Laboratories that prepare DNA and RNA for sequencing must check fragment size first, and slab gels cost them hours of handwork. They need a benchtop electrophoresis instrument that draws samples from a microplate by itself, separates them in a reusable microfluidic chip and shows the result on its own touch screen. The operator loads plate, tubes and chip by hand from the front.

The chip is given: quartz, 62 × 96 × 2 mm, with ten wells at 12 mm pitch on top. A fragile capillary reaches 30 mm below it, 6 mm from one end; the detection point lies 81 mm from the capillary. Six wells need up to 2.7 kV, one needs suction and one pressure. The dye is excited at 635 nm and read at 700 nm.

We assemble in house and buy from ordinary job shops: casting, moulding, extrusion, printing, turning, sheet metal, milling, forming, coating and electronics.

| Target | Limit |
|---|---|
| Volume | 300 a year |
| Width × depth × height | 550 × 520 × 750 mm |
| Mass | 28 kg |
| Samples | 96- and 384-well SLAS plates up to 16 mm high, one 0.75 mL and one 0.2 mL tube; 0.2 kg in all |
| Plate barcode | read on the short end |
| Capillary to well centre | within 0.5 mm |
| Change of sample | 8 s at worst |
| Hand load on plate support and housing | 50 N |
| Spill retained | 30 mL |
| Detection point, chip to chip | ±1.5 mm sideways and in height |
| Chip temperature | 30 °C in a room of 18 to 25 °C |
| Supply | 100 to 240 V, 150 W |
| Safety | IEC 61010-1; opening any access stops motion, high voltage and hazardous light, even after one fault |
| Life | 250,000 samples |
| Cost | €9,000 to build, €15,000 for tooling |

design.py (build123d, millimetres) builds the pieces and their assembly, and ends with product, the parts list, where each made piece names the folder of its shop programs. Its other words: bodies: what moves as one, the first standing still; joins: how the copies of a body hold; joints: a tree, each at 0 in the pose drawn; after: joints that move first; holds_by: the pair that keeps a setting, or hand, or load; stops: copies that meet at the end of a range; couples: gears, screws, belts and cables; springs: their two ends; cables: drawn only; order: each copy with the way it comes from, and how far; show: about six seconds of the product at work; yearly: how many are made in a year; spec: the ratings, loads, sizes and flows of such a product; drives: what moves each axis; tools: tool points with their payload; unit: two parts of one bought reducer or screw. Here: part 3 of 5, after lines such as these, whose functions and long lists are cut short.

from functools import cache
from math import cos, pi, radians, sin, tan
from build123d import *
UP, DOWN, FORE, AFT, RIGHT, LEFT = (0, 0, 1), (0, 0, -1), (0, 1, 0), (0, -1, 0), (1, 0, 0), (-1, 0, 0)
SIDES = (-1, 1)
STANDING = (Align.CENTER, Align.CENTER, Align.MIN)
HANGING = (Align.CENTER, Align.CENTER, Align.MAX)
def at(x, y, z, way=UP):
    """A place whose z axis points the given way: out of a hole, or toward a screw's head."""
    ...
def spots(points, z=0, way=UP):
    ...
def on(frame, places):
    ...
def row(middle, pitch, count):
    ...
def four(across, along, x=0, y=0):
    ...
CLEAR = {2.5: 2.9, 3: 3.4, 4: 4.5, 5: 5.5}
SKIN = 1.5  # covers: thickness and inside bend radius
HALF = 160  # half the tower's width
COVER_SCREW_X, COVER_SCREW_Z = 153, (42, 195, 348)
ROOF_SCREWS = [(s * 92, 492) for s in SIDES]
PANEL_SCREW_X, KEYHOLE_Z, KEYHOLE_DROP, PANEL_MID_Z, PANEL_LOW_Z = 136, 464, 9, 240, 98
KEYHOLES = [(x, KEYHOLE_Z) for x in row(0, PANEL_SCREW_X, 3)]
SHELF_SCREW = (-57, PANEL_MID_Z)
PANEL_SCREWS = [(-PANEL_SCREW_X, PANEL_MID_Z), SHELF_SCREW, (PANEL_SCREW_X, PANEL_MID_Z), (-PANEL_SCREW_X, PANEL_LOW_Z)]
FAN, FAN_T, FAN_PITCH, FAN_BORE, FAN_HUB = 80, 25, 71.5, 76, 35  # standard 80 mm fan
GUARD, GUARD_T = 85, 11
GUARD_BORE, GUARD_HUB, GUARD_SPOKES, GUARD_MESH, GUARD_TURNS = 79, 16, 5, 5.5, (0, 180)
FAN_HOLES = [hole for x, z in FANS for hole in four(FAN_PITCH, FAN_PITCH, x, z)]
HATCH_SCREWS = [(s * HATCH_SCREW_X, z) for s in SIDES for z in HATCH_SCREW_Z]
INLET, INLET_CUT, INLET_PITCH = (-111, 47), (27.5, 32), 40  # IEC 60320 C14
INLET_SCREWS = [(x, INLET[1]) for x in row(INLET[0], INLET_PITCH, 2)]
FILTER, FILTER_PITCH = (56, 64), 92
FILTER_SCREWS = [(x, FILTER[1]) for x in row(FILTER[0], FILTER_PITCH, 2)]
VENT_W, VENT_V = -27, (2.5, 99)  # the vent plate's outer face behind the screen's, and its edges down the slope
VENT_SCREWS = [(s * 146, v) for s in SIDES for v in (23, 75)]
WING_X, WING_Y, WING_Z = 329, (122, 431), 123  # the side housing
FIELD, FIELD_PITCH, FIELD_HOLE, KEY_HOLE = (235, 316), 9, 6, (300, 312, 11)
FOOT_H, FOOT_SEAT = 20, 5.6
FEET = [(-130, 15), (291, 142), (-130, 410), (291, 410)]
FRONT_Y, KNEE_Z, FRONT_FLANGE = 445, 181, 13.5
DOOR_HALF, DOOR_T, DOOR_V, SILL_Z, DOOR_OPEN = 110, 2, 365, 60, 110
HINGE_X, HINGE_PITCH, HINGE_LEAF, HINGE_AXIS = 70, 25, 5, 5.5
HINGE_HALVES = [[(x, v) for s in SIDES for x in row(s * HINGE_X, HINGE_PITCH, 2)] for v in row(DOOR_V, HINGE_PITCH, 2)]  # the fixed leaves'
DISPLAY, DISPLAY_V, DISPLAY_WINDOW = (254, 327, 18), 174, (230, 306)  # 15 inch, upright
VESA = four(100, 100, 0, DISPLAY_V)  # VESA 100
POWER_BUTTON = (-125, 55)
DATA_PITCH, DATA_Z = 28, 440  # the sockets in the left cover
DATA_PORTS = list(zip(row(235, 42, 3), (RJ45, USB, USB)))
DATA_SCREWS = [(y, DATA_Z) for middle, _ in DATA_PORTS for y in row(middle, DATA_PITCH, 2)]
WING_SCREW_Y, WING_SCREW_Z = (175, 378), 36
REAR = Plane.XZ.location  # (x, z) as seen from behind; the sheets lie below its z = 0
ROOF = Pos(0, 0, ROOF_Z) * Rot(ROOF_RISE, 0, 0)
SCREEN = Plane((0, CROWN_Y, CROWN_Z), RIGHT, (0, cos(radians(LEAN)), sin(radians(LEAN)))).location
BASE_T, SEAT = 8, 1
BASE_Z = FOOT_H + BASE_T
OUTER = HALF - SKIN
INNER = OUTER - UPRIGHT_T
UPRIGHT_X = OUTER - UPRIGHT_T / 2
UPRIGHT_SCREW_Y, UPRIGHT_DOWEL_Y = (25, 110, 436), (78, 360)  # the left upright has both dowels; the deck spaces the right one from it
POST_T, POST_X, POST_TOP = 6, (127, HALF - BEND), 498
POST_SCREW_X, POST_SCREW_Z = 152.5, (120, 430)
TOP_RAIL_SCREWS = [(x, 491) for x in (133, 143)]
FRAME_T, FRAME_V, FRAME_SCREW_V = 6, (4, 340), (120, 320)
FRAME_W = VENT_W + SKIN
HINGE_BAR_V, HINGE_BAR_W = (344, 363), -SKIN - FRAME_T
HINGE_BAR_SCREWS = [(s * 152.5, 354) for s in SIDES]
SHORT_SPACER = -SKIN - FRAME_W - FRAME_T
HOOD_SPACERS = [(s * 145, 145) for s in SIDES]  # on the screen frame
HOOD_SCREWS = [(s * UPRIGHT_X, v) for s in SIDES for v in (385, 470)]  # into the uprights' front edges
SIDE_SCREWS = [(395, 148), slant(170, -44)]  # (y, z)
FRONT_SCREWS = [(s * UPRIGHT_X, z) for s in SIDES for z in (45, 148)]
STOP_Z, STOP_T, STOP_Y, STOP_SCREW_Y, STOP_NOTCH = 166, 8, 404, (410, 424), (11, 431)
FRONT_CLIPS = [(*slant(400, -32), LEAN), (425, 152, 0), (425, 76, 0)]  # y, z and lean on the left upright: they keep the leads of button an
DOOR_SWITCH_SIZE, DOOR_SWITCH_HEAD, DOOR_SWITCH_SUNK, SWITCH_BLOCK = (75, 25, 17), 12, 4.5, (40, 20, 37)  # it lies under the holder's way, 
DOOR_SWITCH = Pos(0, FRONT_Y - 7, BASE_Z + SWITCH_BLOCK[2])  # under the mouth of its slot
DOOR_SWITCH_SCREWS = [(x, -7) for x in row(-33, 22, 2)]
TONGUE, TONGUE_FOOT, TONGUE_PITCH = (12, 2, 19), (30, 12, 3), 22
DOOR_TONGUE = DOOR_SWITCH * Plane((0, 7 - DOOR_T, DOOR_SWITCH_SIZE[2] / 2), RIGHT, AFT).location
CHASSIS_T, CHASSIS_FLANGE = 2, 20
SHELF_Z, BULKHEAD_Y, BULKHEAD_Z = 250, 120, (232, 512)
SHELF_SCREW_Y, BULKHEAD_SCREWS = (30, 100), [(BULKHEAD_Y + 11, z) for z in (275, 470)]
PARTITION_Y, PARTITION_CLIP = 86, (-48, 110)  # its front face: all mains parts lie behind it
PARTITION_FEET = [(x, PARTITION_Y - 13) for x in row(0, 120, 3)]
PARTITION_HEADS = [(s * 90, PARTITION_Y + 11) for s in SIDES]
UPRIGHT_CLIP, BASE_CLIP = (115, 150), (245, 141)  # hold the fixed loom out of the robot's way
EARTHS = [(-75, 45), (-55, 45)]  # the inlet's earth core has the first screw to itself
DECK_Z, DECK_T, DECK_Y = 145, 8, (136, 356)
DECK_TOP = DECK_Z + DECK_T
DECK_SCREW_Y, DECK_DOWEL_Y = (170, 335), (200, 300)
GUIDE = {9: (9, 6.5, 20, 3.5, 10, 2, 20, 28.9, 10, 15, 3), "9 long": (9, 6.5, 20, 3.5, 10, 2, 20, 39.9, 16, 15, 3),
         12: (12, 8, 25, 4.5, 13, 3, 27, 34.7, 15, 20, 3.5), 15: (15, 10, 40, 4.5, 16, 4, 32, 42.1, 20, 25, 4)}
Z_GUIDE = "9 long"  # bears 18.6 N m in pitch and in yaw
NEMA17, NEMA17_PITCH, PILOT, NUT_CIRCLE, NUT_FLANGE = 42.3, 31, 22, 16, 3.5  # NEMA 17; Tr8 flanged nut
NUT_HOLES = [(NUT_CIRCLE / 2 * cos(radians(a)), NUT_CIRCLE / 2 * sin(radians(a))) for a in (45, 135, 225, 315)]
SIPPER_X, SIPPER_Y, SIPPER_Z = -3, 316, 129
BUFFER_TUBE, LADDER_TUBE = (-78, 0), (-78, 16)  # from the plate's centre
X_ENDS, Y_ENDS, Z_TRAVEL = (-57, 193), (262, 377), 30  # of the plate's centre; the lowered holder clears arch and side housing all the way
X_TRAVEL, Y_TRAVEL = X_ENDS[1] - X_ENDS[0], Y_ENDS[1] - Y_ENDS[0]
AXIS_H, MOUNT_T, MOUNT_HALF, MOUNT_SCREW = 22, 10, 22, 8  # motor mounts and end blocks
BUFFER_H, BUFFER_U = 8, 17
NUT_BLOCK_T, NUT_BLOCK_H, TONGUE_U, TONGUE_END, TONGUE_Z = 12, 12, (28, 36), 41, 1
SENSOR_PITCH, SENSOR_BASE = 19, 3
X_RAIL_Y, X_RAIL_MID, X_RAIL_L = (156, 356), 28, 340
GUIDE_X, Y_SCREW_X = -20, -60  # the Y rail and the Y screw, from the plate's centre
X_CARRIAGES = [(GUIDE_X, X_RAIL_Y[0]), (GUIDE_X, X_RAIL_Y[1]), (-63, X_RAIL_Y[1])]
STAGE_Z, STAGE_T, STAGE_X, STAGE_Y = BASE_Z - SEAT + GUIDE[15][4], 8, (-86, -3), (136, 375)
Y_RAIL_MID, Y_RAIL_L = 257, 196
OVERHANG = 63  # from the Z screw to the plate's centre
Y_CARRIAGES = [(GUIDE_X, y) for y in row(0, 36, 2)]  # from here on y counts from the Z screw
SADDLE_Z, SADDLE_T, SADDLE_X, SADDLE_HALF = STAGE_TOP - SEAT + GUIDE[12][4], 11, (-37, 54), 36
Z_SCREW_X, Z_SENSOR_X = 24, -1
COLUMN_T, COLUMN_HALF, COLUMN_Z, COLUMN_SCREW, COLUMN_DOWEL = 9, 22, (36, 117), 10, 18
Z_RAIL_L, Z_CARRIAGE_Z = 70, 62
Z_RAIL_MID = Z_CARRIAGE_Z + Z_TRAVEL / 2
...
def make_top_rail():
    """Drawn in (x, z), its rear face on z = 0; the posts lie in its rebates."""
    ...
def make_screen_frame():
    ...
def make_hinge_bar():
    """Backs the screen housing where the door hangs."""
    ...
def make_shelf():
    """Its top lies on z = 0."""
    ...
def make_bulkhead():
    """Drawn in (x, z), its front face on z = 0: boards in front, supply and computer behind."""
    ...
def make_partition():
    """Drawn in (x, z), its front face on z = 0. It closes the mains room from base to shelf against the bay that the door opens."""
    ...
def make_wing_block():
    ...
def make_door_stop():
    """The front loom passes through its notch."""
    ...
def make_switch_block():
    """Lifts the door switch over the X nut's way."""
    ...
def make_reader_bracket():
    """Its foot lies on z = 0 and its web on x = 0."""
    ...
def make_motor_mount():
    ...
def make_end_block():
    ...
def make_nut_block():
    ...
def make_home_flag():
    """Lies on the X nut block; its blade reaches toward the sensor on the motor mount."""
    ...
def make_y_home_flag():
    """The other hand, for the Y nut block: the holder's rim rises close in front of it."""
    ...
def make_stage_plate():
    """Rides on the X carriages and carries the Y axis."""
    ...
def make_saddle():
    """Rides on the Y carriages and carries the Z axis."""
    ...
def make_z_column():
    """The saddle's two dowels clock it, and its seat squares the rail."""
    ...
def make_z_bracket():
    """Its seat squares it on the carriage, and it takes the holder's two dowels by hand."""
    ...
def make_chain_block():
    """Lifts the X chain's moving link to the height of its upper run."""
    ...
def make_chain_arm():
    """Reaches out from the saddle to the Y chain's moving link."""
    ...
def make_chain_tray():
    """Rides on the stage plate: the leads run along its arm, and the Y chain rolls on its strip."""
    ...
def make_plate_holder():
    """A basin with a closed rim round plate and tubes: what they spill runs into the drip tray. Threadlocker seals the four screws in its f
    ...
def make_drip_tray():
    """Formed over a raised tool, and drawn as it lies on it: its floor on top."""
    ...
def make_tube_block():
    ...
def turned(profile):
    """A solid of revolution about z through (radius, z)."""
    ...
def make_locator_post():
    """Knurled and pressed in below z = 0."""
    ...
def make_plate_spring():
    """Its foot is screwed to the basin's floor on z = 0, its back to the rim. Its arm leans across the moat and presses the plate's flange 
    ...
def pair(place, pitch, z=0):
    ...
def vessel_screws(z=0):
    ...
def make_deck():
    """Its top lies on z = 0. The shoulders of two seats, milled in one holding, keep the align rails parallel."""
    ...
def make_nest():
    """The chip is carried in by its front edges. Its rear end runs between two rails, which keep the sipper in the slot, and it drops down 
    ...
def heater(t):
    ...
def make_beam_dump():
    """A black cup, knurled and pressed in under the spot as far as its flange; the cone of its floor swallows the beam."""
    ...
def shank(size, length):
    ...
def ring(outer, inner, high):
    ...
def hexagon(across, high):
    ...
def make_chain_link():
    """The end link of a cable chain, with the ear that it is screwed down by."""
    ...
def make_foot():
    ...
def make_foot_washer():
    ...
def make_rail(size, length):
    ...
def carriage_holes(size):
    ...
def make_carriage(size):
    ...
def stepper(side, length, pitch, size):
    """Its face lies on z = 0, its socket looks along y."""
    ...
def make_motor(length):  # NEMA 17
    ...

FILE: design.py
def make_long_screw(travel):  # Tr8 x 10, its end turned for a bearing
    end = 2 * NUT_HOME + travel - MOUNT_T - 1
    return turned([(0, 4 - MOTOR_L), (4, 4 - MOTOR_L), (4, end), (3, end), (3, end + JOURNAL_L - 0.5), (2.5, end + JOURNAL_L), (0, end + JOURNAL_L)])


def make_z_screw():  # Tr8 x 2
    return turned([(0, 4 - Z_MOTOR_L), (4, 4 - Z_MOTOR_L), (4, Z_SCREW_L - 0.5), (3.5, Z_SCREW_L), (0, Z_SCREW_L)])


@cache
def make_lead_nut():
    with BuildPart() as nut:
        add(turned([(4.05, -10), (5.1, -10), (5.1, 0), (11, 0), (11, NUT_FLANGE), (5.1, NUT_FLANGE), (5.1, 5), (4.05, 5)]))
        drill(spots(NUT_HOLES, NUT_FLANGE), 3, NUT_FLANGE)
    return nut.part


@cache
def make_buffer():
    return turned([(4, 0), (5, 0), (4.2, BUFFER_H, 0.6), (0, BUFFER_H), (0, 1.5), (4, 1.5)])


@cache
def make_buffer_stud():
    return turned([*shank(4, 8), (2, 0), (4, 0), (4, 1.5), (0, 1.5)])


@cache
def make_home_sensor():
    with BuildPart() as sensor:
        Box(25, 7, SENSOR_BASE, align=STANDING)
        with Locations((-4.4, 0), (4.4, 0)):
            Box(3.8, 7, 9, align=STANDING)
        drill(spots(SENSOR_HOLES, SENSOR_BASE), 3.2, SENSOR_BASE)
    return sensor.part


@cache
def make_actuator():  # NEMA 11, captive
    with BuildPart() as actuator:
        add(stepper(NEMA11, ACTUATOR_L, NEMA11_PITCH, 2.5))
        Cylinder(6, ACTUATOR_T, align=STANDING)
        drill([at(0, 0, ACTUATOR_T)], 5.05, ACTUATOR_T + 16)
    return actuator.part


@cache
def make_actuator_rod():
    return turned([(0, -12), (2.5, -12), (2.5, ROD), (1.5, ROD), (1.5, ROD + ROD_THREAD - 0.4), (1.1, ROD + ROD_THREAD), (0, ROD + ROD_THREAD)])


@cache
def make_bush():
    return turned([(3.03, -7), (3.7, -7), (4, -6.5), (4, 0), (6, 0), (6, 1), (3.03, 1)])


def make_solenoid():
    """Its foot lies on z = 0; the bolt leaves toward -x."""
    axis, (long, wide, high) = LID_Z - DECK_TOP, SOLENOID_SIZE
    with BuildPart() as solenoid:
        extrude(box(0, long, -wide / 2, wide / 2), high)
        extrude(box(0, long - 8, -wide / 2 - 10, 0), 2)
        drill(spots([(x - LATCH_X, y - LID_Y - LATCH_R) for x, y in LATCH_SCREWS], 2), CLEAR[3], 2)
        drill([at(0, 0, axis, LEFT)], BOLT_D + 0.05, 28)
    return solenoid.part


def make_latch_bolt():
    """Along x; the closing lid pushes it back by its slope."""
    tip = -LATCH_STROKE - 1
    with BuildPart() as bolt:
        with BuildSketch(Plane.YZ.offset(tip)):
            Circle(BOLT_D / 2)
        extrude(amount=28)
        extrude(outline([(tip, -2), (tip + 5, 3), (tip, 3)], plane=Plane.XZ), 3, both=True, mode=Mode.SUBTRACT)
    return bolt.part


@cache
def hinge_leaf(side):
    """Open flat on z = 0 with its pin along y; side -1 is the fixed leaf, which has the pin and the stop."""
    axis = Pos(0, 0, HINGE_AXIS)
    barrel = Plane(axis * Pos(0, -20 if side < 0 else 20, 0) * Rot(90 * side, 0, 0))
    long = 24.8 if side < 0 else 15
    with BuildPart() as leaf:
        extrude(outline([(side * 5.8, -20), (side * 20, -20, 3), (side * 20, 20, 3), (side * 5.8, 20)]), HINGE_LEAF)
        extrude(box(0, side * 6, side * 20, side * (20 - long)), HINGE_LEAF)
        with BuildSketch(barrel):
            Circle(HINGE_AXIS - 0.1)
        extrude(amount=long)
        with Locations(axis * Rot(90, 0, 0)):
            Cylinder(2.5 if side < 0 else 2.52, 39.5, mode=Mode.ADD if side < 0 else Mode.SUBTRACT)
        if side < 0:
            extrude(axis * Rot(0, -DOOR_OPEN, 0) * Pos(0, 0, HINGE_LEAF - HINGE_AXIS) * box(0, 9, -6, 4), 3)
        countersink(spots([(side * HINGE_PITCH / 2, y) for y in row(0, HINGE_PITCH, 2)], HINGE_LEAF), 4, HINGE_LEAF)
    return leaf.part


# ---------------------------------------------------------------- bought: fans and mains
@cache
def make_fan():
    """It blows toward -z."""
    corners = spots(four(FAN_PITCH, FAN_PITCH), FAN_T)
    with BuildPart() as fan:
        with BuildSketch(Plane.XY, Plane.XY.offset(FAN_T - 4)):
            RectangleRounded(FAN, FAN, 3.5)
        extrude(amount=4)
        Cylinder(FAN / 2 - 0.2, FAN_T, align=STANDING)
        with Locations(*corners):
            Cylinder(3.8, FAN_T, align=HANGING)
        Cylinder(FAN_BORE / 2, FAN_T, align=STANDING, mode=Mode.SUBTRACT)
        Cylinder(FAN_HUB / 2, FAN_T - 0.5, align=STANDING)
        with PolarLocations(0, 2, angular_range=180):
            Box(FAN_BORE + 1, 4, 3, align=STANDING)
        with Locations(*[Rot(0, 0, 360 * k / 7) * Pos(25, 0, 14) * Rot(40, 0, 0) for k in range(7)]):
            Box(21, 22, 1)
        drill(corners, 4.3, FAN_T)
    return fan.part


@cache
def make_fan_guard():
    """Five swept spokes, with a honeycomb set back between them."""
    wall, corners = 2, four(FAN_PITCH, FAN_PITCH)
    with BuildSketch() as sectors:
        Circle(GUARD_BORE / 2)
        Circle(GUARD_HUB / 2, mode=Mode.SUBTRACT)
        with BuildLine(mode=Mode.PRIVATE) as sweep_line:
            RadiusArc((-4, 5), (24, 33), 34)
        spoke = SlotArc(sweep_line.wire(), 2.6, mode=Mode.PRIVATE)
        add([spoke.rotate(Axis.Z, 360 * k / GUARD_SPOKES) for k in range(GUARD_SPOKES)], mode=Mode.SUBTRACT)
    with BuildSketch() as cells:
        with HexLocations(GUARD_MESH / 2, 17, 15):
            RegularPolygon(GUARD_MESH / 2 - 0.4, 6, major_radius=False)
        add(sectors.sketch, mode=Mode.INTERSECT)
    with BuildPart() as guard:
        extrude(box(-GUARD / 2, GUARD / 2, -GUARD / 2, GUARD / 2, 6), GUARD_T)
        fillet(guard.edges().group_by(Axis.Z)[-1], 1.2)
        extrude(box(wall - GUARD / 2, GUARD / 2 - wall, wall - GUARD / 2, GUARD / 2 - wall, 4), GUARD_T - wall, mode=Mode.SUBTRACT)
        extrude(Pos(0, 0, GUARD_T) * sectors.sketch, -wall / 2, mode=Mode.SUBTRACT)
        extrude(Pos(0, 0, GUARD_T) * Sketch([cell for cell in cells.faces() if cell.area > 2]), -wall, mode=Mode.SUBTRACT)
        for s in SIDES:
            extrude(box(-12, 12, s * (GUARD / 2 - 1), s * GUARD / 2), 5, mode=Mode.SUBTRACT)  # the finger notches
        with Locations(*corners):
            Cylinder(4, GUARD_T - wall, align=STANDING)
        drill(spots(corners, 0, DOWN), 4, 9.5)
    return guard.part


@cache
def make_fan_filter():
    with BuildPart() as pad:
        with BuildSketch():
            RectangleRounded(FAN, FAN, 4)
            with Locations(*four(FAN - 6, FAN - 6)):
                Rectangle(12, 12, mode=Mode.SUBTRACT)
        extrude(amount=-5)
    return pad.part


def make_inlet():  # IEC 60320 C14
    with BuildPart() as inlet:
        extrude(outline([(-15, -18), (15, -18), (25.6, 0, 5), (15, 18), (-15, 18), (-25.6, 0, 5)], 2), 3)
        with BuildSketch():
            RectangleRounded(INLET_CUT[0] - 0.4, INLET_CUT[1] - 0.4, 2.3)
        extrude(amount=-24)
        extrude(outline([(-12.3, -3.3), (12.3, -3.3), (12.3, 8.3), (7.3, 13.3), (-7.3, 13.3), (-12.3, 8.3)], plane=Plane.XY.offset(3)), -16.5, mode=Mode.SUBTRACT)
        with Locations(*spots(INLET_PINS, -14)):
            Box(2, 4, 15.5, align=STANDING)
        with Locations(*spots(INLET_PINS, -24)):
            Box(0.8, 6.3, 8, align=HANGING)
        with BuildSketch(Plane.XY.offset(3)):  # the fuse drawer
            with Locations((0, -10.2)):
                Rectangle(24, 8)
                Rectangle(23, 7, mode=Mode.SUBTRACT)
        extrude(amount=-1.5, mode=Mode.SUBTRACT)
        countersink(pair(Pos(0, 0, 3), INLET_PITCH), 3, 3)
    return inlet.part


def make_line_filter():
    with BuildPart() as unit:
        Box(*FILTER_SIZE, align=STANDING)
        with BuildSketch():
            SlotOverall(FILTER_PITCH + 12, 12)
        extrude(amount=5)
        drill(pair(Pos(0, 0, 5), FILTER_PITCH), 4, 5)
    return unit.part


def make_filter_terminals():
    with BuildPart() as block:
        Box(FILTER_SIZE[0] - 8, 12, 3, align=STANDING)
        with Locations(*spots([(x, 0) for x in FILTER_TAB_X], 3)):
            Box(3, 8, 8, align=STANDING)
    return block.part


@cache
def make_earth_ring():
    with BuildPart() as tag:
        Cylinder(4, 0.8, align=STANDING)
        extrude(box(0, 8, -1.4, 1.4), 0.8)
        with Locations(at(7, 0, 2.1, RIGHT)):
            Cylinder(2.1, 10, align=STANDING)
        drill([at(0, 0, 0.8)], 4.3, 0.8)
    return tag.part


def make_supply():
    long, wide, high = SUPPLY_SIZE
    step = long / 2 - 17
    with BuildPart() as supply:
        extrude(box(-long / 2, step, -wide / 2, wide / 2), high)
        Box(long, wide, 1.5, align=STANDING)
        with Locations((-8.5, 0, high)):
            with GridLocations(1, 8, 1, 10):
                Box(120, 3, 2, mode=Mode.SUBTRACT)
        drill(spots(four(*SUPPLY_HOLES[::-1]), 0, DOWN), 3, 4.5)
    return supply.part


def make_supply_terminals():
    end, high = SUPPLY_SIZE[0] / 2 - 2, SUPPLY_SIZE[2] - 5
    with BuildPart() as block:
        extrude(box(end - 15, end, TERMINALS["L"] - 5.5, TERMINALS["24 V"] + 5.5, plane=Plane.XY.offset(1.5)), high - 1.5)
        with Locations(*spots([(end - 7, y) for y in TERMINALS.values()], high - 8)):
            Box(14, 8, 8, align=STANDING, mode=Mode.SUBTRACT)
            Cylinder(3.3, 2.5, align=STANDING)
    return block.part


def make_computer():
    with BuildPart() as computer:
        Box(*COMPUTER_SIZE, align=STANDING)
        Box(*[pitch + 12 for pitch in COMPUTER_HOLES], COMPUTER_EAR, align=STANDING)
        with Locations((0, 0, COMPUTER_SIZE[2])):
            with GridLocations(8, 1, 16, 1):
                Box(5, COMPUTER_SIZE[1], 8, align=HANGING, mode=Mode.SUBTRACT)
        drill(spots(four(*COMPUTER_HOLES), COMPUTER_EAR), CLEAR[3], COMPUTER_EAR)
    return computer.part


def make_touch_glass():
    with BuildPart() as glass:
        with Locations((0, 0, -0.5)):
            Box(DISPLAY_WINDOW[0] + 4, DISPLAY_WINDOW[1] + 4, 1.5, align=HANGING)
    return glass.part


def make_display():
    with BuildPart() as display:
        Box(*DISPLAY, align=HANGING)
        Box(DISPLAY_WINDOW[0] + 7, DISPLAY_WINDOW[1] + 7, 2, align=HANGING, mode=Mode.SUBTRACT)
        drill(spots(four(100, 100), -DISPLAY[2], DOWN), 4, 7)  # VESA 100
    return display.part


def make_power_button():
    with BuildPart() as button:
        add(turned([(0, -26), (7, -26), (7, -15), (8, -15), (8, 0), (9, 0), (9, 1.2), (8.2, 2), (6.1, 2), (6.1, 1), (6, 1), (6, 2.3), (0, 2.3)]))
        with Locations((-4, 0, -26), (4, 0, -26)):
            Box(0.5, 2.8, 7, align=HANGING)
    return button.part


def make_button_nut():
    with BuildPart() as nut:
        hexagon(18, -3)
        drill([at(0, 0, 0)], 16, 3)
    return nut.part


# ---------------------------------------------------------------- bought: sensors, air and optics
def footed(foot, body, pitch):
    """A box on a flat foot with two screw holes."""
    with BuildPart() as unit:
        Box(*foot, align=STANDING)
        Box(*body, align=STANDING)
        drill(pair(Pos(0, 0, foot[2]), pitch), CLEAR[3], foot[2])
    return unit.part


def make_barcode_reader():
    """Its back lies on z = 0."""
    with BuildPart() as reader:
        Box(*READER_SIZE, align=STANDING)
        with Locations((0, 0, READER_SIZE[2])):
            Box(28, 12, 1, align=HANGING, mode=Mode.SUBTRACT)
        drill(pair(Rot(180, 0, 0), READER_PITCH), 3, 5)
    return reader.part


def make_rfid_reader():
    """A potted stick; its antenna lies in its free end, away from all metal."""
    (long, wide, high), end = RFID_SIZE, RFID_PITCH / 2 + 8
    with BuildPart() as reader:
        extrude(box(end - long, end, -wide / 2, wide / 2, 3), high)
        drill(pair(Pos(0, 0, high), RFID_PITCH), CLEAR[3], high)
    return reader.part


def make_door_switch():
    """The tongue enters its head from +y; its cable leaves toward -x."""
    long, wide, high = DOOR_SWITCH_SIZE
    with BuildPart() as switch:
        extrude(box(DOOR_SWITCH_HEAD - long, DOOR_SWITCH_HEAD, -wide, 0, 2), high)
        with Locations(at(0, 0, high / 2, FORE) * Rot(0, 0, 90)):
            Box(TONGUE[0] + 2, TONGUE[1] + 3, 16, align=HANGING, mode=Mode.SUBTRACT)
        drill(spots(DOOR_SWITCH_SCREWS, high), CLEAR[4], high)
        drill(spots(DOOR_SWITCH_SCREWS, high), 8, DOOR_SWITCH_SUNK)
    return switch.part


def make_door_tongue():
    """Its foot lies on z = 0; the switch's cam catches in the blade's window."""
    with BuildPart() as tongue:
        Box(*TONGUE_FOOT, align=STANDING)
        Box(*TONGUE, align=STANDING)
        with Locations((0, 0, TONGUE[2] - 5.5)):
            Box(7, TONGUE[1], 6, mode=Mode.SUBTRACT)
        drill(pair(Pos(0, 0, TONGUE_FOOT[2]), TONGUE_PITCH), 3, TONGUE_FOOT[2])
    return tongue.part


def keyed(play):
    """The section of the electrode plug's nose."""
    x, y = HV_PLUG_SIZE[0] / 2 - 2 + play, HV_PLUG_SIZE[1] / 2 + play
    return outline([(-x, -y, 1), (x, -y, 1), (x, y - 4), (x - 4, y), (-x, y, 1)])


def make_electrode_socket():
    wide, _, high = HV_SOCKET_SIZE
    with BuildPart() as socket:
        Box(*HV_SOCKET_SIZE, align=STANDING)
        Box(wide, HV_SOCKET_PITCH + 8, 2, align=STANDING)
        extrude(Pos(0, 0, high) * keyed(0.2), -8, mode=Mode.SUBTRACT)
        drill(pair(Pos(0, 0, high) * Rot(0, 0, 90), HV_JACK_PITCH), 3, 7)
        drill(pair(Pos(0, 0, 2) * Rot(0, 0, 90), HV_SOCKET_PITCH), CLEAR[3], 2)
    return socket.part


def make_electrode_plug():
    """Its flange lies on z = 0; the six leads leave its hood toward -x."""
    with BuildPart() as plug:
        Box(*HV_PLUG_SIZE, align=STANDING)
        Box(HV_PLUG_SIZE[0], HV_SOCKET_SIZE[1], HV_FLANGE, align=STANDING)
        extrude(keyed(0), -7.5)
        drill(pair(Pos(0, 0, HV_FLANGE) * Rot(0, 0, 90), HV_JACK_PITCH), CLEAR[3], HV_FLANGE)
    return plug.part


@cache
def make_interlock_switch():
    with BuildPart() as switch:
        extrude(box(-11.5, 11.5, -4, 8), 2)
        extrude(box(-11.5, 11.5, 3.5, 8), 17)
        drill(pair(Pos(0, 0, 2), SWITCH_PITCH), CLEAR[3], 2)
    return switch.part


def make_pump():
    with BuildPart() as pump:
        Box(44, 32, 2, align=STANDING)
        Box(26, 20, 30, align=STANDING)
        with Locations(at(0, 10, 17, FORE)):
            Box(26, 26, 14, align=STANDING)
        with Locations(at(0, -10, 17, AFT)):
            Cylinder(11, 20, align=STANDING)
        with Locations((-6, 17, 30), (6, 17, 30)):  # inlet and outlet
            Cylinder(1.5, 7, align=STANDING)
        drill(spots(PUMP_HOLES, 2), CLEAR[3], 2)
    return pump.part


@cache
def make_pump_mount():
    """Its top lies on z = 0."""
    h = PUMP_MOUNT_H
    return turned([(4, -h), (5, -h), (5, 0), (4, 0), (4, -5), (0, -5), (0, 1 - h), (4, 1 - h)])


@cache
def make_mount_stud():
    return turned([*shank(3, 6), (1.5, 0), (4, 0), (4, 1), (0, 1)])


@cache
def make_silencer():
    with BuildPart() as silencer:
        hexagon(8, 3)
        add(turned([*shank(5, BARB_THREAD), (2.5, 0), (3.2, 0), (2.6, 8), (0, 8)]))
        drill([at(0, 0, -BARB_THREAD, DOWN)], 2, BARB_THREAD + 5)
    return silencer.part


@cache
def make_data_socket(mouth):
    """Its face lies on z = 0, behind the cover."""
    with BuildPart() as socket:
        Box(DATA_PITCH + 9, mouth[1] + 5, 8, align=HANGING)
        Box(mouth[0] + 4, mouth[1] + 5, 30, align=HANGING)
        Box(mouth[0] - 2, mouth[1] - 2.4, 12, align=HANGING, mode=Mode.SUBTRACT)
        drill(pair(Pos(0, 0, 0), DATA_PITCH), 3, 8)
    return socket.part


def make_vessel(d, high):
    """The trap and the reservoir: a bowl on two ears, with two hose tails in its screw cap."""
    with BuildPart() as vessel:
        add(footed((d + VESSEL_EARS + 8, 10, 2), (10, 10, 3), d + VESSEL_EARS))
        Cylinder(d / 2, high, align=STANDING)
        with Locations((0, 0, high)):
            Cylinder(d / 2 + 1, 9, align=HANGING)
        with Locations((-6, 0, high), (6, 0, high)):
            Cylinder(1.5, 7, align=STANDING)
    return vessel.part


@cache
def make_valve():
    with BuildPart() as valve:
        add(footed((28, 12, 4), (15, 12, 30), VALVE_PITCH))
        drill(spots([(GALLERY_X, 0), (OUTLET_X, 0)], 0, DOWN), 1.5, 3)
    return valve.part


@cache
def make_barb():
    with BuildPart() as barb:
        hexagon(7, 3)
        add(turned([*shank(5, BARB_THREAD), (2.5, 0), (1.25, 0), (1.25, 5), (1.6, 5), (1.15, 9), (0, 9)]))
        drill([at(0, 0, 9)], 1.5, 9 + BARB_THREAD)
    return barb.part


@cache
def make_electrode():
    """Platinum wire crimped in a barbed, gold-plated pin, whose collar lies on z = 0."""
    r = ELECTRODE_D / 2
    barbs = [corner for z in row(1.5 - ELECTRODE_PIN, 1.5, 3) for corner in ((r - 0.15, z), (r, z + 1.5))]
    return turned([(0, -ELECTRODE_L), (0.25, -ELECTRODE_L), (0.25, -ELECTRODE_PIN), *barbs, (r, 0), (1.5, 0), (1.5, 1), (0.8, 1), (0.8, 3), (0, 3)])


@cache
def make_o_ring():
    with BuildPart() as seal:
        Torus((RING_BORE + RING_CORD) / 2, RING_CORD / 2)
    return seal.part


def make_objective():
    r = OBJECTIVE_D / 2
    return turned([(0, 1 - OBJECTIVE_L), (8, 1 - OBJECTIVE_L), (8, -OBJECTIVE_L), (10, -OBJECTIVE_L), (r, 6 - OBJECTIVE_L), (r, 0), (RMS / 2, 0), (RMS / 2, 4.2), (6, 4.2), (6, 0), (0, 0)])


def make_dichroic():
    with BuildPart() as glass:
        Box(17.5, 17.5, 1, align=HANGING)
    return glass.part


def make_lens():
    """A cemented doublet; its flat side lies on z = 0."""
    with BuildPart() as lens:
        with BuildSketch(Plane.XZ):
            with BuildLine():
                Polyline((0, 5.5), (0, 0), (GLASS_D / 2, 0), (GLASS_D / 2, 3.6))
                RadiusArc((0, 5.5), (GLASS_D / 2, 3.6), 11.4)
            make_face()
        revolve(axis=Axis.Z)
    return lens.part


def make_light_seal():
    """Keeps stray light from the photodiode; drawn as the board squeezes it, by 30%."""
    return ring(GLASS_D, 7.5, DETECTOR_H - LENS_TUBE_H)


def make_lamp():
    with BuildPart() as lamp:
        add(turned([(0, 0), (1.9, 0), (1.9, 1), (1.5, 1), (1.5, 5.16, 1.4), (0, 5.16)]))
        with Locations((-1.25, 0), (1.25, 0)):
            Box(0.5, 0.5, 4, align=HANGING)
    return lamp.part


# ---------------------------------------------------------------- what it works on
def make_chip():
    """Quartz, with the sipper under it."""
    with BuildPart() as chip:
        extrude(box(-CHIP_HALF, CHIP_HALF, *CHIP_Y, 4), QUARTZ_T)
        with Locations((SIPPER_X, SIPPER_Y)):
            Cylinder(0.2, QUARTZ_Z - SIPPER_Z, align=HANGING)
    return chip.part


def make_chip_caddy():
    high = WELL_TOP - QUARTZ_Z - QUARTZ_T
    with BuildPart() as caddy:
        extrude(outline(mirrored([(13, SPOT_Y + 12), (13, CHIP_Y[0], 1), (CHIP_HALF, CHIP_Y[0]), (CHIP_HALF, CHIP_Y[1])]), 4), CADDY_T)
        with Locations(*WELLS):
            Cylinder(5.25, high, align=STANDING)
        drill(spots(WELLS, high), 6, high)
    return caddy.part


def make_microplate():  # ANSI/SLAS 1 to 4, 96 wells, short flange
    long, wide, high = MICROPLATE
    with BuildPart() as plate:
        extrude(box(-long / 2, long / 2, -wide / 2, wide / 2, 3), 2.41)
        extrude(box(2 - long / 2, long / 2 - 2, 2 - wide / 2, wide / 2 - 2, 2), high)
        drill(spots([(x, y) for x in row(0, 9, 12) for y in row(0, 9, 8)], high), 6.9, 11)
    return plate.part


def sample_tube(d, long):
    """It hangs by its collar, on z = 0."""
    r = d / 2
    return turned([(0, -long), (1.4, -long), (r, -long / 2), (r, 0), (r + 1, 0), (r + 1, 1.5), (r - 0.5, 1.5), (r - 0.5, -long / 2), (0.9, 0.6 - long), (0, 0.6 - long)])


# ---------------------------------------------------------------- where the pieces stand
def on_edge(x):
    """For a plate drawn in (y, z)."""
    return Plane((x, 0, 0), FORE, RIGHT).location


def one_side(s, x, points):
    return [at(s * x, y, z, (s, 0, 0)) for y, z in points]


def both_sides(x, points):
    return one_side(-1, x, points) + one_side(1, x, points)


def rail_screws(rail, size, length):
    return on(rail, spots([(x, 0) for x in rail_holes(size, length)], GUIDE[size][1] - GUIDE[size][3]))


TURN, FLIP = Rot(0, 0, 90), Rot(180, 0, 0)
BASE, DECK, SHELF = Pos(0, 0, BASE_Z), Pos(0, 0, DECK_TOP), Pos(0, 0, SHELF_Z)
FRONT = Pos(0, FRONT_Y, 0) * REAR
SCREEN_FRAME, VENT = SCREEN * Pos(0, 0, FRAME_W), SCREEN * Pos(0, 0, VENT_W)
POSTS = [Pos(0, SKIN + POST_T / 2, 0) * Rot(0, 0, turn) * REAR for turn in (180, 0)]
DOOR_HINGES = [SCREEN * Pos(s * HINGE_X, DOOR_V, 0) * TURN for s in SIDES]
X_RAILS = [Pos(X_RAIL_MID, y, BASE_Z - SEAT) for y in X_RAIL_Y]
Y_RAIL = X_STAGE * Pos(GUIDE_X, Y_RAIL_MID, STAGE_T - SEAT) * TURN
Z_RAIL = COLUMN * Pos(0, Z_RAIL_MID, COLUMN_T - SEAT) * TURN
X_MOTOR, Y_MOTOR = X_DRIVE * Rot(0, 0, -90), Y_DRIVE
LEAD_NUTS = [nut * Pos(0, 0, -NUT_BLOCK_T / 2) * FLIP for nut in (X_NUT, Y_NUT)] + [HOLDER * Pos(Z_SCREW_X, -OVERHANG, -NUT_FLANGE)]
BUFFERS = [block * Pos(s * BUFFER_U, 0, MOUNT_T) for block, s in ((X_DRIVE, -1), (X_END, 1), (Y_DRIVE, 1), (Y_END, -1))]
BEARINGS = [end * Pos(0, 0, MOUNT_T - 5) for end in (X_END, Y_END)]
FLAGS = [block * Plane((0, NUT_BLOCK_H, 0), RIGHT, FORE).location for block in (X_NUT_BLOCK, Y_NUT_BLOCK)]
TUBE_RACK = HOLDER * Pos(BUFFER_TUBE[0], 0, BASIN_Z)
READER = Plane((READER_X, SIPPER_Y, READER_Z), FORE, LEFT).location
ALIGN_SLIDE = Pos(0, ALIGN_Y, ALIGN_Z)
FINE_DRIVES = [ALIGN_DRIVE, FOCUS_DRIVE]
LENS_TUBE = BLOCK * Pos(0, 0, BLOCK_H)
LED = BLOCK * LAMP * past(LAMP_KNEE, 45).location * Pos(0, 9, SKIN + 1) * FLIP
SOLENOID = Pos(LATCH_X, LID_Y + LATCH_R, DECK_TOP)
MAGNET = LID * at(-LID_HALF, LATCH_R, MAGNET_W, RIGHT)
HV_PLUG = HV_SOCKET * Pos(0, 0, HV_SOCKET_SIZE[2])
SHORT_SPACERS = pair(RFID, RFID_PITCH, -SHORT_SPACER) + on(SCREEN_FRAME, spots(HOOD_SPACERS, FRAME_T))
VALVES, BLEEDS = [[block * Pos(0, y, MANIFOLD_SIZE[2]) for block in MANIFOLDS] for y in VALVE_Y]
SILENCERS = [block * MANIFOLD_PORTS[3] for block in MANIFOLDS]
PUMP_MOUNTS = on(PUMP, spots(PUMP_HOLES))
DATA_SOCKETS = [Plane((-OUTER, y, DATA_Z), FORE, LEFT).location for y, _ in DATA_PORTS]
EARTH_RINGS = [*[place * TURN for place in spots(EARTHS, BASE_Z)], Pos(*DECK_EARTH, DECK_TOP) * Rot(0, 0, -90), LID * Pos(*LID_EARTH, TOP_PLATE_T + LID_T) * Rot(0, 0, 180)]
ROD_ENDS = [drive * Pos(0, 0, ROD + EAR_T) for drive in FINE_DRIVES]
BARBS = [block * port for block in MANIFOLDS for port in MANIFOLD_PORTS[:3]] + on(LID, PORTS)
SUPPLY_UNIT = BULKHEAD * Pos(*SUPPLY, CHASSIS_T) * Rot(0, 0, -90)
COMPUTER_UNIT = BULKHEAD * Pos(*COMPUTER, CHASSIS_T)
BUTTON_UNIT = FRONT * Pos(*POWER_BUTTON, 0) * FLIP
CLIPS = [*[Plane((x, BULKHEAD_Y, z), RIGHT, FORE).location for x, z in LOOM_CLIPS], X_STAGE * Pos(*STAGE_CLIP, STAGE_T) * TURN,
         Plane((PARTITION_CLIP[0], PARTITION_Y, PARTITION_CLIP[1]), RIGHT, FORE).location, Plane((INNER, *UPRIGHT_CLIP), AFT, LEFT).location, Pos(*BASE_CLIP, BASE_Z) * TURN]
SADDLE_CLIPS = [SADDLE * Pos(*SADDLE_CLIP, SADDLE_T), SADDLE * MOTOR_CLIP]
CABLE_CLIPS = [*[Pos(-INNER, y, z) * Rot(lean, 0, 0) * Plane((0, 0, 0), AFT, RIGHT).location for y, z, lean in FRONT_CLIPS],
               Plane((HV_WALL_CLIP[0], BULKHEAD_Y - CHASSIS_T + STANDOFF_L, HV_WALL_CLIP[1]), DOWN, FORE).location, Pos(*HV_DECK_CLIP, DECK_TOP) * Rot(0, 0, 180)]
CLIP_ON_LID = LID * Pos(*LID_CLIP, TOP_PLATE_T + LID_T) * TURN
LID_SPRING_ENDS = [(SPRING_X, ANCHOR_Y + 3 + length, LID_Z + SPRING_W) for length in (0, LID_SPRING[2])]
CHASSIS_SCREWS = [(y, PANEL_MID_Z) for y in SHELF_SCREW_Y]

FIXINGS = {  # what they fix: the fastener, its body, its places, and what it is pressed into
    "feet": ("Cap screw M5x12", "frame", spots(FEET, FOOT_H - FOOT_SEAT, DOWN)),
    "X rails": ("Cap screw M3x12", "frame", [screw for rail in X_RAILS for screw in rail_screws(rail, 15, X_RAIL_L)]),
    "X carriages": ("Cap screw M3x8", "X stage", on(X_STAGE, spots(X_CARRIAGE_SCREWS, STAGE_T - 3.5))),
    "Y rail": ("Cap screw M3x10", "X stage", rail_screws(Y_RAIL, 12, Y_RAIL_L)),
    "Y carriages": ("Cap screw M3x10", "saddle", on(SADDLE, spots(Y_CARRIAGE_SCREWS, SADDLE_T - 4))),

    **{f"{axis} {what}": fixing for axis, fixed, moving, drive, end, nut, sensor, flag in (
        ("X", "frame", "X stage", X_DRIVE, X_END, X_NUT, SENSORS[0], FLAGS[0]), ("Y", "X stage", "saddle", Y_DRIVE, Y_END, Y_NUT, SENSORS[1], FLAGS[1])) for what, fixing in {
        "motor": ("Cap screw M3x10", fixed, on(drive, spots(four(NEMA17_PITCH, NEMA17_PITCH), MOUNT_T - 3.5))),
        "mounts": ("Cap screw M3x16", fixed, below(on(drive, MOUNT_FEET) + on(end, MOUNT_FEET), -BASE_T)),
        "sensor": ("Cap screw M3x8", fixed, on(sensor, spots(SENSOR_HOLES, SENSOR_BASE))),
        "nut": ("Cap screw M3x16", moving, on(nut, spots(NUT_HOLES, NUT_BLOCK_T / 2))),
        "flag": ("Cap screw M3x20", moving, on(flag, spots([(u, 0) for u in TONGUE_U], SKIN)))}.items()},
    "Z motor": ("Cap screw M3x10", "saddle", on(Z_DRIVE, spots(four(NEMA17_PITCH, NEMA17_PITCH), SADDLE_T - 4))),
    "Z sensor": ("Cap screw M3x8", "saddle", on(SENSORS[2], spots(SENSOR_HOLES, SENSOR_BASE))),
    "Z column": ("Cap screw M3x12", "saddle", pair(COLUMN * Pos(0, SADDLE_Z + SADDLE_T / 2, 0), 2 * COLUMN_SCREW, COLUMN_T - 3.5)),
    "column dowels": ("Dowel 3x16", "saddle", on(COLUMN, spots(COLUMN_DOWELS, COLUMN_T - 16)), "Saddle-1"),
    "Z rail": ("Cap screw M3x10", "saddle", rail_screws(Z_RAIL, 9, Z_RAIL_L)),
    "Z stops": ("Dowel 3x16", "saddle", on(COLUMN, spots(Z_STOPS)), "Z column-1"),
    "Z carriage": ("Cap screw M3x6", "holder", on(BRACKET, spots(Z_CARRIAGE_SCREWS, BRACKET_T - 2.5))),
    "Z bracket": ("Cap screw M3x12", "holder", on(BRACKET, spots(BRACKET_SCREWS, BRACKET_T))),
    "bracket dowels": ("Dowel 3x16", "holder", on(BRACKET, spots(BRACKET_DOWELS, BRACKET_T - 16)), "Plate holder-1"),
    "Z nut": ("Cap screw M3x16", "holder", on(LEAD_NUTS[2], spots(NUT_HOLES, NUT_FLANGE + HOLDER_T))),
    "Z flag": ("Dowel 3x16", "holder", [HOLDER * at(Z_SENSOR_X, -OVERHANG, HOLDER_T, DOWN)], "Plate holder-1"),
    "plate springs": ("Button screw M3x6", "holder", below(on(HOLDER, LEAVES), -LEAF_T)),
    "tube block": ("Cap screw M3x12", "holder", on(TUBE_RACK, spots([(0, y) for y in TUBE_SCREW_Y], TUBE_BLOCK[2] - TUBE_GRIP - TUBE_SUNK))),
    "loom clips": ("Cap screw M3x8", "frame", below(CLIPS[:2], -2 * CLIP_T)),
    **{f"{where} clip": ("Cap screw M3x8", body, below([clip], -2 * CLIP_T)) for where, body, clip in zip(("stage", "partition", "upright", "base"), ("X stage", "frame", "frame", "frame"), CLIPS[2:])},
    **{where: ("Cap screw M3x8", "frame", below(clips, -2 * CLIP_T)) for where, clips in (("front clips", CABLE_CLIPS[:3]), ("wall clip", CABLE_CLIPS[3:4]), ("deck clip", CABLE_CLIPS[4:]))},
    "X chain's foot": ("Cap screw M3x8", "frame", on(X_LINKS[0], spots(LINK_HOLES, LINK_EAR))),
    "X chain's head": ("Cap screw M3x25", "X stage", on(X_LINKS[1], spots(LINK_HOLES, LINK_EAR))),
    "tray nuts": ("Clinch nut M3", "X stage", on(Y_LINKS[0], spots(LINK_HOLES, -CHASSIS_T, DOWN)), "Chain tray-1"),
    "chain tray": ("Cap screw M3x8", "X stage", on(X_STAGE, spots(CHAIN_TRAY_SCREWS, STAGE_T + CHASSIS_T))),
    "Y chain's foot": ("Cap screw M3x8", "X stage", on(Y_LINKS[0], spots(LINK_HOLES, LINK_EAR))),
    "chain arm": ("Cap screw M3x25", "saddle", on(CHAIN_ARM, spots([(x, 0) for x in CHAIN_ARM_X], CHAIN_ARM_H))),
    "Y chain's head": ("Cap screw M3x8", "saddle", on(Y_LINKS[1], spots(LINK_HOLES, LINK_EAR))),
    "saddle clips": ("Cap screw M3x8", "saddle", below(SADDLE_CLIPS, -2 * CLIP_T)),
    "lid clip": ("Cap screw M3x8", "lid", below([CLIP_ON_LID], -2 * CLIP_T)),
    "reader bracket": ("Cap screw M3x8", "frame", spots(READER_FOOT, BASE_Z + CHASSIS_T)),
    "reader": ("Cap screw M3x6", "frame", pair(READER * FLIP, READER_PITCH, CHASSIS_T)),
    "wing blocks": ("Cap screw M3x16", "frame", [screw for block in WING_BLOCKS for screw in on(block, spots(WING_BLOCK_FEET, -BASE_T, DOWN))]),
    "earth": ("Cap screw M4x8", "frame", below(EARTH_RINGS[:2], -1.6)),
    "deck earth": ("Cap screw M4x8", "frame", below(EARTH_RINGS[2:3], -1.6)),
    "lid earth": ("Cap screw M4x8", "lid", below(EARTH_RINGS[3:], -1.6)),
    "pump": ("Cap screw M3x6", "frame", below(PUMP_MOUNTS, -2)),
    "base dowels": ("Dowel 4x16", "frame", spots([(-UPRIGHT_X, y) for y in UPRIGHT_DOWEL_Y], FOOT_H + 16, DOWN), "Left upright-1"),
    "uprights": ("Button screw M4x16", "frame", spots([(s * UPRIGHT_X, y) for s in SIDES for y in UPRIGHT_SCREW_Y], FOOT_H, DOWN)),
    **{f"{side} {what}": fixing for side, s in (("left", -1), ("right", 1)) for what, fixing in {
        "deck dowels": ("Dowel 4x16", "frame", one_side(s, INNER - 8, DECK_DOWELS), "Deck-1"),
        "deck": ("Countersunk screw M4x20", "frame", one_side(s, OUTER, [(y, DECK_Z + DECK_T / 2) for y in DECK_SCREW_Y])),
        "bulkhead": ("Countersunk screw M4x16", "frame", one_side(s, OUTER, BULKHEAD_SCREWS)),
        "shelf": ("Countersunk screw M4x16", "frame", one_side(s, OUTER, CHASSIS_SCREWS))}.items()},
    "nest": ("Cap screw M3x12", "frame", on(DECK, spots(NEST_SCREWS, NEST_T - 3.5))),
    "top plate": ("Cap screw M3x10", "lid", on(LID, spots(TOP_PLATE_SCREWS, TOP_PLATE_SUNK, DOWN))),
    "hinge blocks": ("Countersunk screw M3x16", "frame", below([block * foot for block in HINGE_BLOCKS for foot in HINGE_BLOCK_FEET], -DECK_T)),
    **{f"{side} lid stop": ("Dowel 4x16", "frame", [block * at(*LID_STOP, s * HINGE_BLOCK_T / 2, (0, 0, -s))], f"Hinge block-{n}") for side, s, n, block in zip(("left", "right"), SIDES, (1, 2), HINGE_BLOCKS)},
    "lid rests": ("Dowel 4x16", "frame", spots(LID_RESTS, DECK_TOP + LID_REST_H - 16), "Deck-1"),
    "latch": ("Cap screw M3x8", "frame", spots(LATCH_SCREWS, DECK_TOP + 2)),
    "deck units": ("Cap screw M3x8", "frame", pair(LID_SWITCH, SWITCH_PITCH, 2) + vessel_screws(2) + pair(HV_SOCKET * TURN, HV_SOCKET_PITCH, 2) + on(SENSORS[3], spots(SENSOR_HOLES, SENSOR_BASE))),
    "RFID reader": ("Cap screw M3x8", "frame", pair(RFID, RFID_PITCH, RFID_SIZE[2])),
    "electrode plug": ("Cap screw M3x8", "frame", pair(HV_PLUG * TURN, HV_JACK_PITCH, HV_FLANGE)),
    "manifolds": ("Cap screw M3x16", "frame", [block * screw for block in MANIFOLDS for screw in spots(MANIFOLD_SCREWS, MANIFOLD_GRIP)]),
    **{f"{air} valves": ("Cap screw M3x10", "frame", pair(valve, VALVE_PITCH, 4) + pair(bleed, VALVE_PITCH, 4)) for air, valve, bleed in zip(("vacuum", "pressure"), VALVES, BLEEDS)},
    "align rails": ("Cap screw M3x10", "frame", [screw for rail in ALIGN_RAILS for screw in rail_screws(rail, 9, FINE_RAIL_L)]),
    "align stops": ("Dowel 3x16", "frame", on(ALIGN_RAILS[0], spots(stop_pins(2 * OPTICS_TRAVEL), SEAT - DECK_T)), "Deck-1"),
    "align slide": ("Cap screw M3x8", "align", below([rail * hole for rail in ALIGN_RAILS for hole in carriage_holes(9)], 4.5 - SLIDE_T)),
    "align flag": ("Dowel 3x16", "align", on(ALIGN_SLIDE, spots([ALIGN_FLAG], SLIDE_T, DOWN)), "Align slide-1"),
    "focus flag": ("Dowel 3x16", "focus", on(FOCUS_PLATE, spots([FOCUS_FLAG], -SLIDE_T)), "Focus plate-1"),
    "focus sensor": ("Cap screw M3x8", "align", on(SENSORS[4], spots(SENSOR_HOLES, SENSOR_BASE))),
    "align actuator": ("Cap screw M2.5x12", "frame", on(ALIGN_DRIVE, spots(four(NEMA11_PITCH, NEMA11_PITCH), ACTUATOR_T))),
    "align mount": ("Countersunk screw M3x16", "frame", below(on(ALIGN_DRIVE, ACTUATOR_SEATS), -DECK_T)),
    "mast": ("Cap screw M3x10", "align", on(MAST, spots(MAST_SCREWS, 4 - SLIDE_T, DOWN))),
    "focus rail": ("Cap screw M3x10", "align", rail_screws(FOCUS_RAIL, 9, FINE_RAIL_L)),
    "focus stops": ("Dowel 3x16", "align", on(FOCUS_RAIL, spots(stop_pins(2 * OPTICS_TRAVEL), -8)), "Mast-1"),
    "focus plate": ("Cap screw M3x8", "focus", below(on(FOCUS_RAIL, carriage_holes(9)), 4.5 - SLIDE_T)),
    "focus actuator": ("Cap screw M2.5x12", "align", on(FOCUS_DRIVE, spots(four(NEMA11_PITCH, NEMA11_PITCH), ACTUATOR_T))),
    "focus mount": ("Cap screw M3x16", "align", below(on(FOCUS_DRIVE, ACTUATOR_SEATS), -SLIDE_T)),
    "block dowels": ("Dowel 4x16", "focus", on(BLOCK, [at(0, BLOCK_DOWEL_IN - BLOCK_HALF, z, AFT) for z in BLOCK_DOWEL_Z]), "Optics block-1"),
    "optics block": ("Cap screw M4x45", "focus", on(BLOCK, [at(x, BLOCK_HALF + CHASSIS_T, z, FORE) for x, z in BLOCK_SCREWS])),
    "spigots": ("Set screw M3x6", "focus", on(BLOCK, [at(x, (SPIGOT - 0.02) / 2 + 6, z, FORE) for x, z in SET_SCREWS])),
    "laser": ("Set screw M3x6", "focus", [LASER * SINK_SCREW]),
    "pinhole": ("Set screw M3x6", "focus", below(on(LENS_TUBE, CELL_SCREWS), (LENS_TUBE_D - CELL_D) / 2 - 6)),
    "lamp bracket": ("Cap screw M3x6", "focus", on(BLOCK * LAMP, spots([(y, LAMP_SCREW_Z) for y in LAMP_SCREW_Y], SKIN))),
    "detector": ("Cap screw M3x6", "focus", on(LENS_TUBE, spots(DETECTOR_POSTS, DETECTOR_H + BOARD_T))),
    "door stop": ("Countersunk screw M3x16", "frame", both_sides(OUTER, [(y, STOP_Z + STOP_T / 2) for y in STOP_SCREW_Y])),
    "door switch": ("Cap screw M4x60", "frame", on(DOOR_SWITCH, spots(DOOR_SWITCH_SCREWS, DOOR_SWITCH_SIZE[2] - DOOR_SWITCH_SUNK))),
    "door tongue": ("Button screw M3x6", "door", pair(DOOR_TONGUE * FLIP, TONGUE_PITCH, DOOR_T)),
    "standoffs": ("Standoff M3x10", "frame", on(BULKHEAD, spots(STANDOFFS + [HV_WALL_CLIP], CHASSIS_T, DOWN) + spots(REAR_STANDOFFS)), "Bulkhead-1"),
    "clip nuts": ("Clinch nut M3", "frame", on(BULKHEAD, spots(LOOM_CLIPS, CHASSIS_T)), "Bulkhead-1"),
    "bulkhead nuts": ("Clinch nut M4", "frame", far_side(both_sides(INNER, BULKHEAD_SCREWS), -CHASSIS_T), "Bulkhead-1"),
    "shelf nuts": ("Clinch nut M4", "frame", far_side(both_sides(INNER, CHASSIS_SCREWS) + [at(SHELF_SCREW[0], SKIN, PANEL_MID_Z, AFT)], -CHASSIS_T), "Shelf-1"),
    "computer nuts": ("Clinch nut M3", "frame", on(BULKHEAD, spots(COMPUTER_SCREWS, 0, DOWN)), "Bulkhead-1"),
    "computer": ("Cap screw M3x6", "frame", on(BULKHEAD, spots(COMPUTER_SCREWS, CHASSIS_T + COMPUTER_EAR))),
    "supply": ("Cap screw M3x6", "frame", on(BULKHEAD, spots(four(*SUPPLY_HOLES, *SUPPLY), 0, DOWN))),
    "boards": ("Cap screw M3x6", "frame", on(BULKHEAD, spots(STANDOFFS, CHASSIS_T - STANDOFF_L - BOARD_T, DOWN) + spots(REAR_STANDOFFS, STANDOFF_L + BOARD_T))),
    "head nuts": ("Clinch nut M3", "frame", spots(PARTITION_HEADS, SHELF_Z), "Shelf-1"),
    "partition nut": ("Clinch nut M3", "frame", on(PARTITION, spots([PARTITION_CLIP], CHASSIS_T)), "Partition-1"),
    "partition's head": ("Cap screw M3x6", "frame", spots(PARTITION_HEADS, SHELF_Z - 2 * CHASSIS_T, DOWN)),
    "partition's foot": ("Cap screw M4x8", "frame", spots(PARTITION_FEET, BASE_Z + CHASSIS_T)),
    "data sockets": ("Button screw M3x8", "frame", one_side(-1, HALF, DATA_SCREWS)),
    "posts": ("Countersunk screw M3x12", "frame", on(REAR, spots([(s * POST_SCREW_X, z) for s in SIDES for z in POST_SCREW_Z], -SKIN))),
    "top rail": ("Countersunk screw M3x12", "frame", on(REAR, spots([(s * x, z) for s in SIDES for x, z in TOP_RAIL_SCREWS], -SKIN))),
    "display": ("Cap screw M4x12", "frame", on(SCREEN_FRAME, spots(VESA, 0, DOWN))),
    "screen frame": ("Cap screw M4x16", "frame", on(SCREEN_FRAME, spots([(s * UPRIGHT_X, v) for s in SIDES for v in FRAME_SCREW_V], FRAME_T))),
    "vent plate": ("Button screw M4x8", "frame", on(VENT, spots(VENT_SCREWS, 0, DOWN))),
    "cover flanges": ("Button screw M4x16", "frame", on(REAR, spots([(s * COVER_SCREW_X, z) for s in SIDES for z in COVER_SCREW_Z]))),
    "cover sides": ("Button screw M3x8", "frame", both_sides(HALF, SIDE_SCREWS)),
    "roof": ("Button screw M4x8", "frame", on(REAR, spots(ROOF_SCREWS))),
    "front panel": ("Button screw M4x8", "frame", on(FRONT, spots(FRONT_SCREWS, 0, DOWN))),
    "hinge bar": ("Countersunk screw M3x12", "frame", on(SCREEN, spots(HINGE_BAR_SCREWS, -SKIN))),
    "door nuts": ("Clinch nut M4", "door", on(SCREEN, spots(HINGE_HALVES[1], -DOOR_T, DOWN)), "Door-1"),
    "fixed leaves": ("Countersunk screw M4x12", "frame", on(SCREEN, spots(HINGE_HALVES[0], HINGE_LEAF))),
    "moving leaves": ("Countersunk screw M4x10", "door", on(SCREEN, spots(HINGE_HALVES[1], HINGE_LEAF))),
    "screen housing": ("Button screw M4x8", "frame", on(SCREEN, spots(HOOD_SCREWS))),
    "housing's spacers": ("Button screw M3x6", "frame", on(SCREEN, spots(HOOD_SPACERS))),
    "side housing": ("Button screw M3x8", "frame", [at(WING_X, y, WING_SCREW_Z, RIGHT) for y in WING_SCREW_Y]),
    "inlet nuts": ("Clinch nut M3", "frame", on(REAR, spots(INLET_SCREWS, -SKIN, DOWN)), "Rear hatch-1"),
    "inlet": ("Countersunk screw M3x8", "frame", on(REAR, spots(INLET_SCREWS, 3))),
    "line filter": ("Button screw M4x8", "frame", on(REAR, spots(FILTER_SCREWS))),
    "hatch": ("Button screw M3x8", "frame", on(REAR, spots(HATCH_SCREWS))),
    "fans": ("Cap screw M4x35", "frame", on(REAR, spots(FAN_HOLES, -SKIN - FAN_T, DOWN))),
    "rear panel": ("Button screw M4x8", "frame", on(REAR, spots(KEYHOLES + PANEL_SCREWS))),
}


def fixings(kind):
    return [place for name, _, places, *_ in FIXINGS.values() if name == kind for place in places]


def fasteners(group):
    """The names of the copies that fix one thing."""
    kind, _, places, *_ = FIXINGS[group]
    earlier = list(FIXINGS.values())[:list(FIXINGS).index(group)]
    first = 1 + sum(len(fixing[2]) for fixing in earlier if fixing[0] == kind)
    return [f"{kind}-{first + k}" for k in range(len(places))]


if __name__ == "__main__":
    assembly = Compound(children=[
        BASE * make_base_plate(),  # Base plate-1
        on_edge(-OUTER) * make_left_upright(),  # Left upright-1
        on_edge(INNER) * make_right_upright(),  # Right upright-1
        *[place * make_rear_post() for place in POSTS],  # Rear post
        Pos(0, SKIN, 0) * REAR * make_top_rail(),  # Top rail-1
        SCREEN_FRAME * make_screen_frame(),  # Screen frame-1
        SHELF * make_shelf(),  # Shelf-1
        BULKHEAD * make_bulkhead(),  # Bulkhead-1
        PARTITION * make_partition(),  # Partition-1
        *[place * make_wing_block() for place in WING_BLOCKS],  # Wing block
        SCREEN * Pos(0, 0, HINGE_BAR_W) * make_hinge_bar(),  # Hinge bar-1
        *[place * make_door_stop() for place in DOOR_STOPS],  # Door stop
        DOOR_SWITCH * make_switch_block(),  # Switch block-1
        DOOR_SWITCH * make_door_switch(),  # Door switch-1
        DOOR_TONGUE * make_door_tongue(),  # Door tongue-1
        *[place * make_foot() for place in spots(FEET, FOOT_H)],  # Foot
        *[place * make_foot_washer() for place in spots(FEET, FOOT_H)],  # Foot washer
        on_edge(-HALF) * make_left_cover(),  # Left cover-1
        on_edge(HALF) * make_right_cover(),  # Right cover-1
        ROOF * make_roof(),  # Roof-1
        REAR * make_rear_panel(),  # Rear panel-1
        REAR * make_rear_hatch(),  # Rear hatch-1
        SCREEN * make_screen_housing(),  # Screen housing-1
        VENT * make_vent_plate(),  # Vent plate-1
        Pos(0, 0, WING_Z) * make_side_housing(),  # Side housing-1
        Pos(*FIELD, WING_Z - SKIN) * make_dust_filter(),  # Dust filter-1
        FRONT * make_front_panel(),  # Front panel-1
        SCREEN * make_door(),  # Door-1
        *[place * hinge_leaf(-1) for place in DOOR_HINGES],  # Hinge fixed leaf
        *[place * hinge_leaf(1) for place in DOOR_HINGES],  # Hinge moving leaf
        *[place * make_rail(15, X_RAIL_L) for place in X_RAILS],  # X rail
        *[place * make_carriage(15) for place in on(X_STAGE, spots(X_CARRIAGES, -GUIDE[15][4]))],  # X carriage
        X_STAGE * make_stage_plate(),  # Stage plate-1
        Y_RAIL * make_rail(12, Y_RAIL_L),  # Y rail-1
        *[place * TURN * make_carriage(12) for place in on(SADDLE, spots(Y_CARRIAGES, -GUIDE[12][4]))],  # Y carriage
        SADDLE * make_saddle(),  # Saddle-1
        COLUMN * make_z_column(),  # Z column-1
        Z_RAIL * make_rail(Z_GUIDE, Z_RAIL_L),  # Z rail-1
        Z_RAIL * Pos(-Z_TRAVEL / 2, 0, 0) * make_carriage(Z_GUIDE),  # Z carriage-1
        BRACKET * make_z_bracket(),  # Z bracket-1
        X_MOTOR * make_motor(MOTOR_L),  # X motor-1
        Y_MOTOR * make_motor(MOTOR_L),  # Y motor-1
        Z_DRIVE * make_motor(Z_MOTOR_L),  # Z motor-1
        X_DRIVE * make_long_screw(X_TRAVEL),  # X lead screw-1
        Y_DRIVE * make_long_screw(Y_TRAVEL),  # Y lead screw-1
        Z_DRIVE * make_z_screw(),  # Z lead screw-1
        LEAD_NUTS[0] * make_lead_nut(),  # X lead nut-1
        LEAD_NUTS[1] * make_lead_nut(),  # Y lead nut-1
        LEAD_NUTS[2] * make_lead_nut(),  # Z lead nut-1
        *[place * make_motor_mount() for place in (X_DRIVE, Y_DRIVE)],  # Motor mount
        *[place * make_end_block() for place in (X_END, Y_END)],  # End block
        *[place * make_nut_block() for place in (X_NUT_BLOCK, Y_NUT_BLOCK)],  # Nut block

        *[place * ring(13, 8.6, 5) for place in BEARINGS],  # Bearing outer ring
        *[place * ring(8.2, 6, 5) for place in BEARINGS],  # Bearing inner ring
        *[place * make_buffer() for place in BUFFERS],  # Buffer
        *[place * make_buffer_stud() for place in BUFFERS],  # Buffer stud
        *[place * make_home_sensor() for place in SENSORS],  # Home sensor
        FLAGS[0] * make_home_flag(),  # Home flag-1
        FLAGS[1] * make_y_home_flag(),  # Y home flag-1
        X_LINKS[1] * make_chain_block(),  # Chain block-1
        X_STAGE * Pos(0, 0, STAGE_T) * make_chain_tray(),  # Chain tray-1
        CHAIN_ARM * make_chain_arm(),  # Chain arm-1
        *[place * make_chain_link() for place in X_LINKS + Y_LINKS],  # Chain end link
        HOLDER * make_plate_holder(),  # Plate holder-1
        HOLDER * Pos(0, 0, BASIN_Z - 0.5) * FLIP * make_drip_tray(),  # Drip tray-1
        *[place * make_locator_post() for place in on(HOLDER, spots(LOCATORS, BASIN_Z))],  # Locator post
        *[place * make_plate_spring() for place in on(HOLDER, LEAVES)],  # Plate spring
        TUBE_RACK * make_tube_block(),  # Tube block-1
        TUBE_RACK * Pos(0, BUFFER_TUBE[1], TUBE_BLOCK[2]) * sample_tube(8, 25),  # Buffer tube-1
        TUBE_RACK * Pos(0, LADDER_TUBE[1], TUBE_BLOCK[2]) * sample_tube(6, 18),  # Ladder tube-1
        HOLDER * Pos(0, 0, HOLDER_T) * make_microplate(),  # Microplate-1
        Pos(READER_X, SIPPER_Y, BASE_Z) * make_reader_bracket(),  # Reader bracket-1
        READER * make_barcode_reader(),  # Barcode reader-1
        DECK * make_deck(),  # Deck-1
        DECK * make_nest(),  # Nest-1
        DECK * Pos(0, SPOT_Y, 0) * make_beam_dump(),  # Beam dump-1
        Pos(0, 0, QUARTZ_Z - HEATER_T - FOIL_T) * heater(FOIL_T),  # Foil heater-1
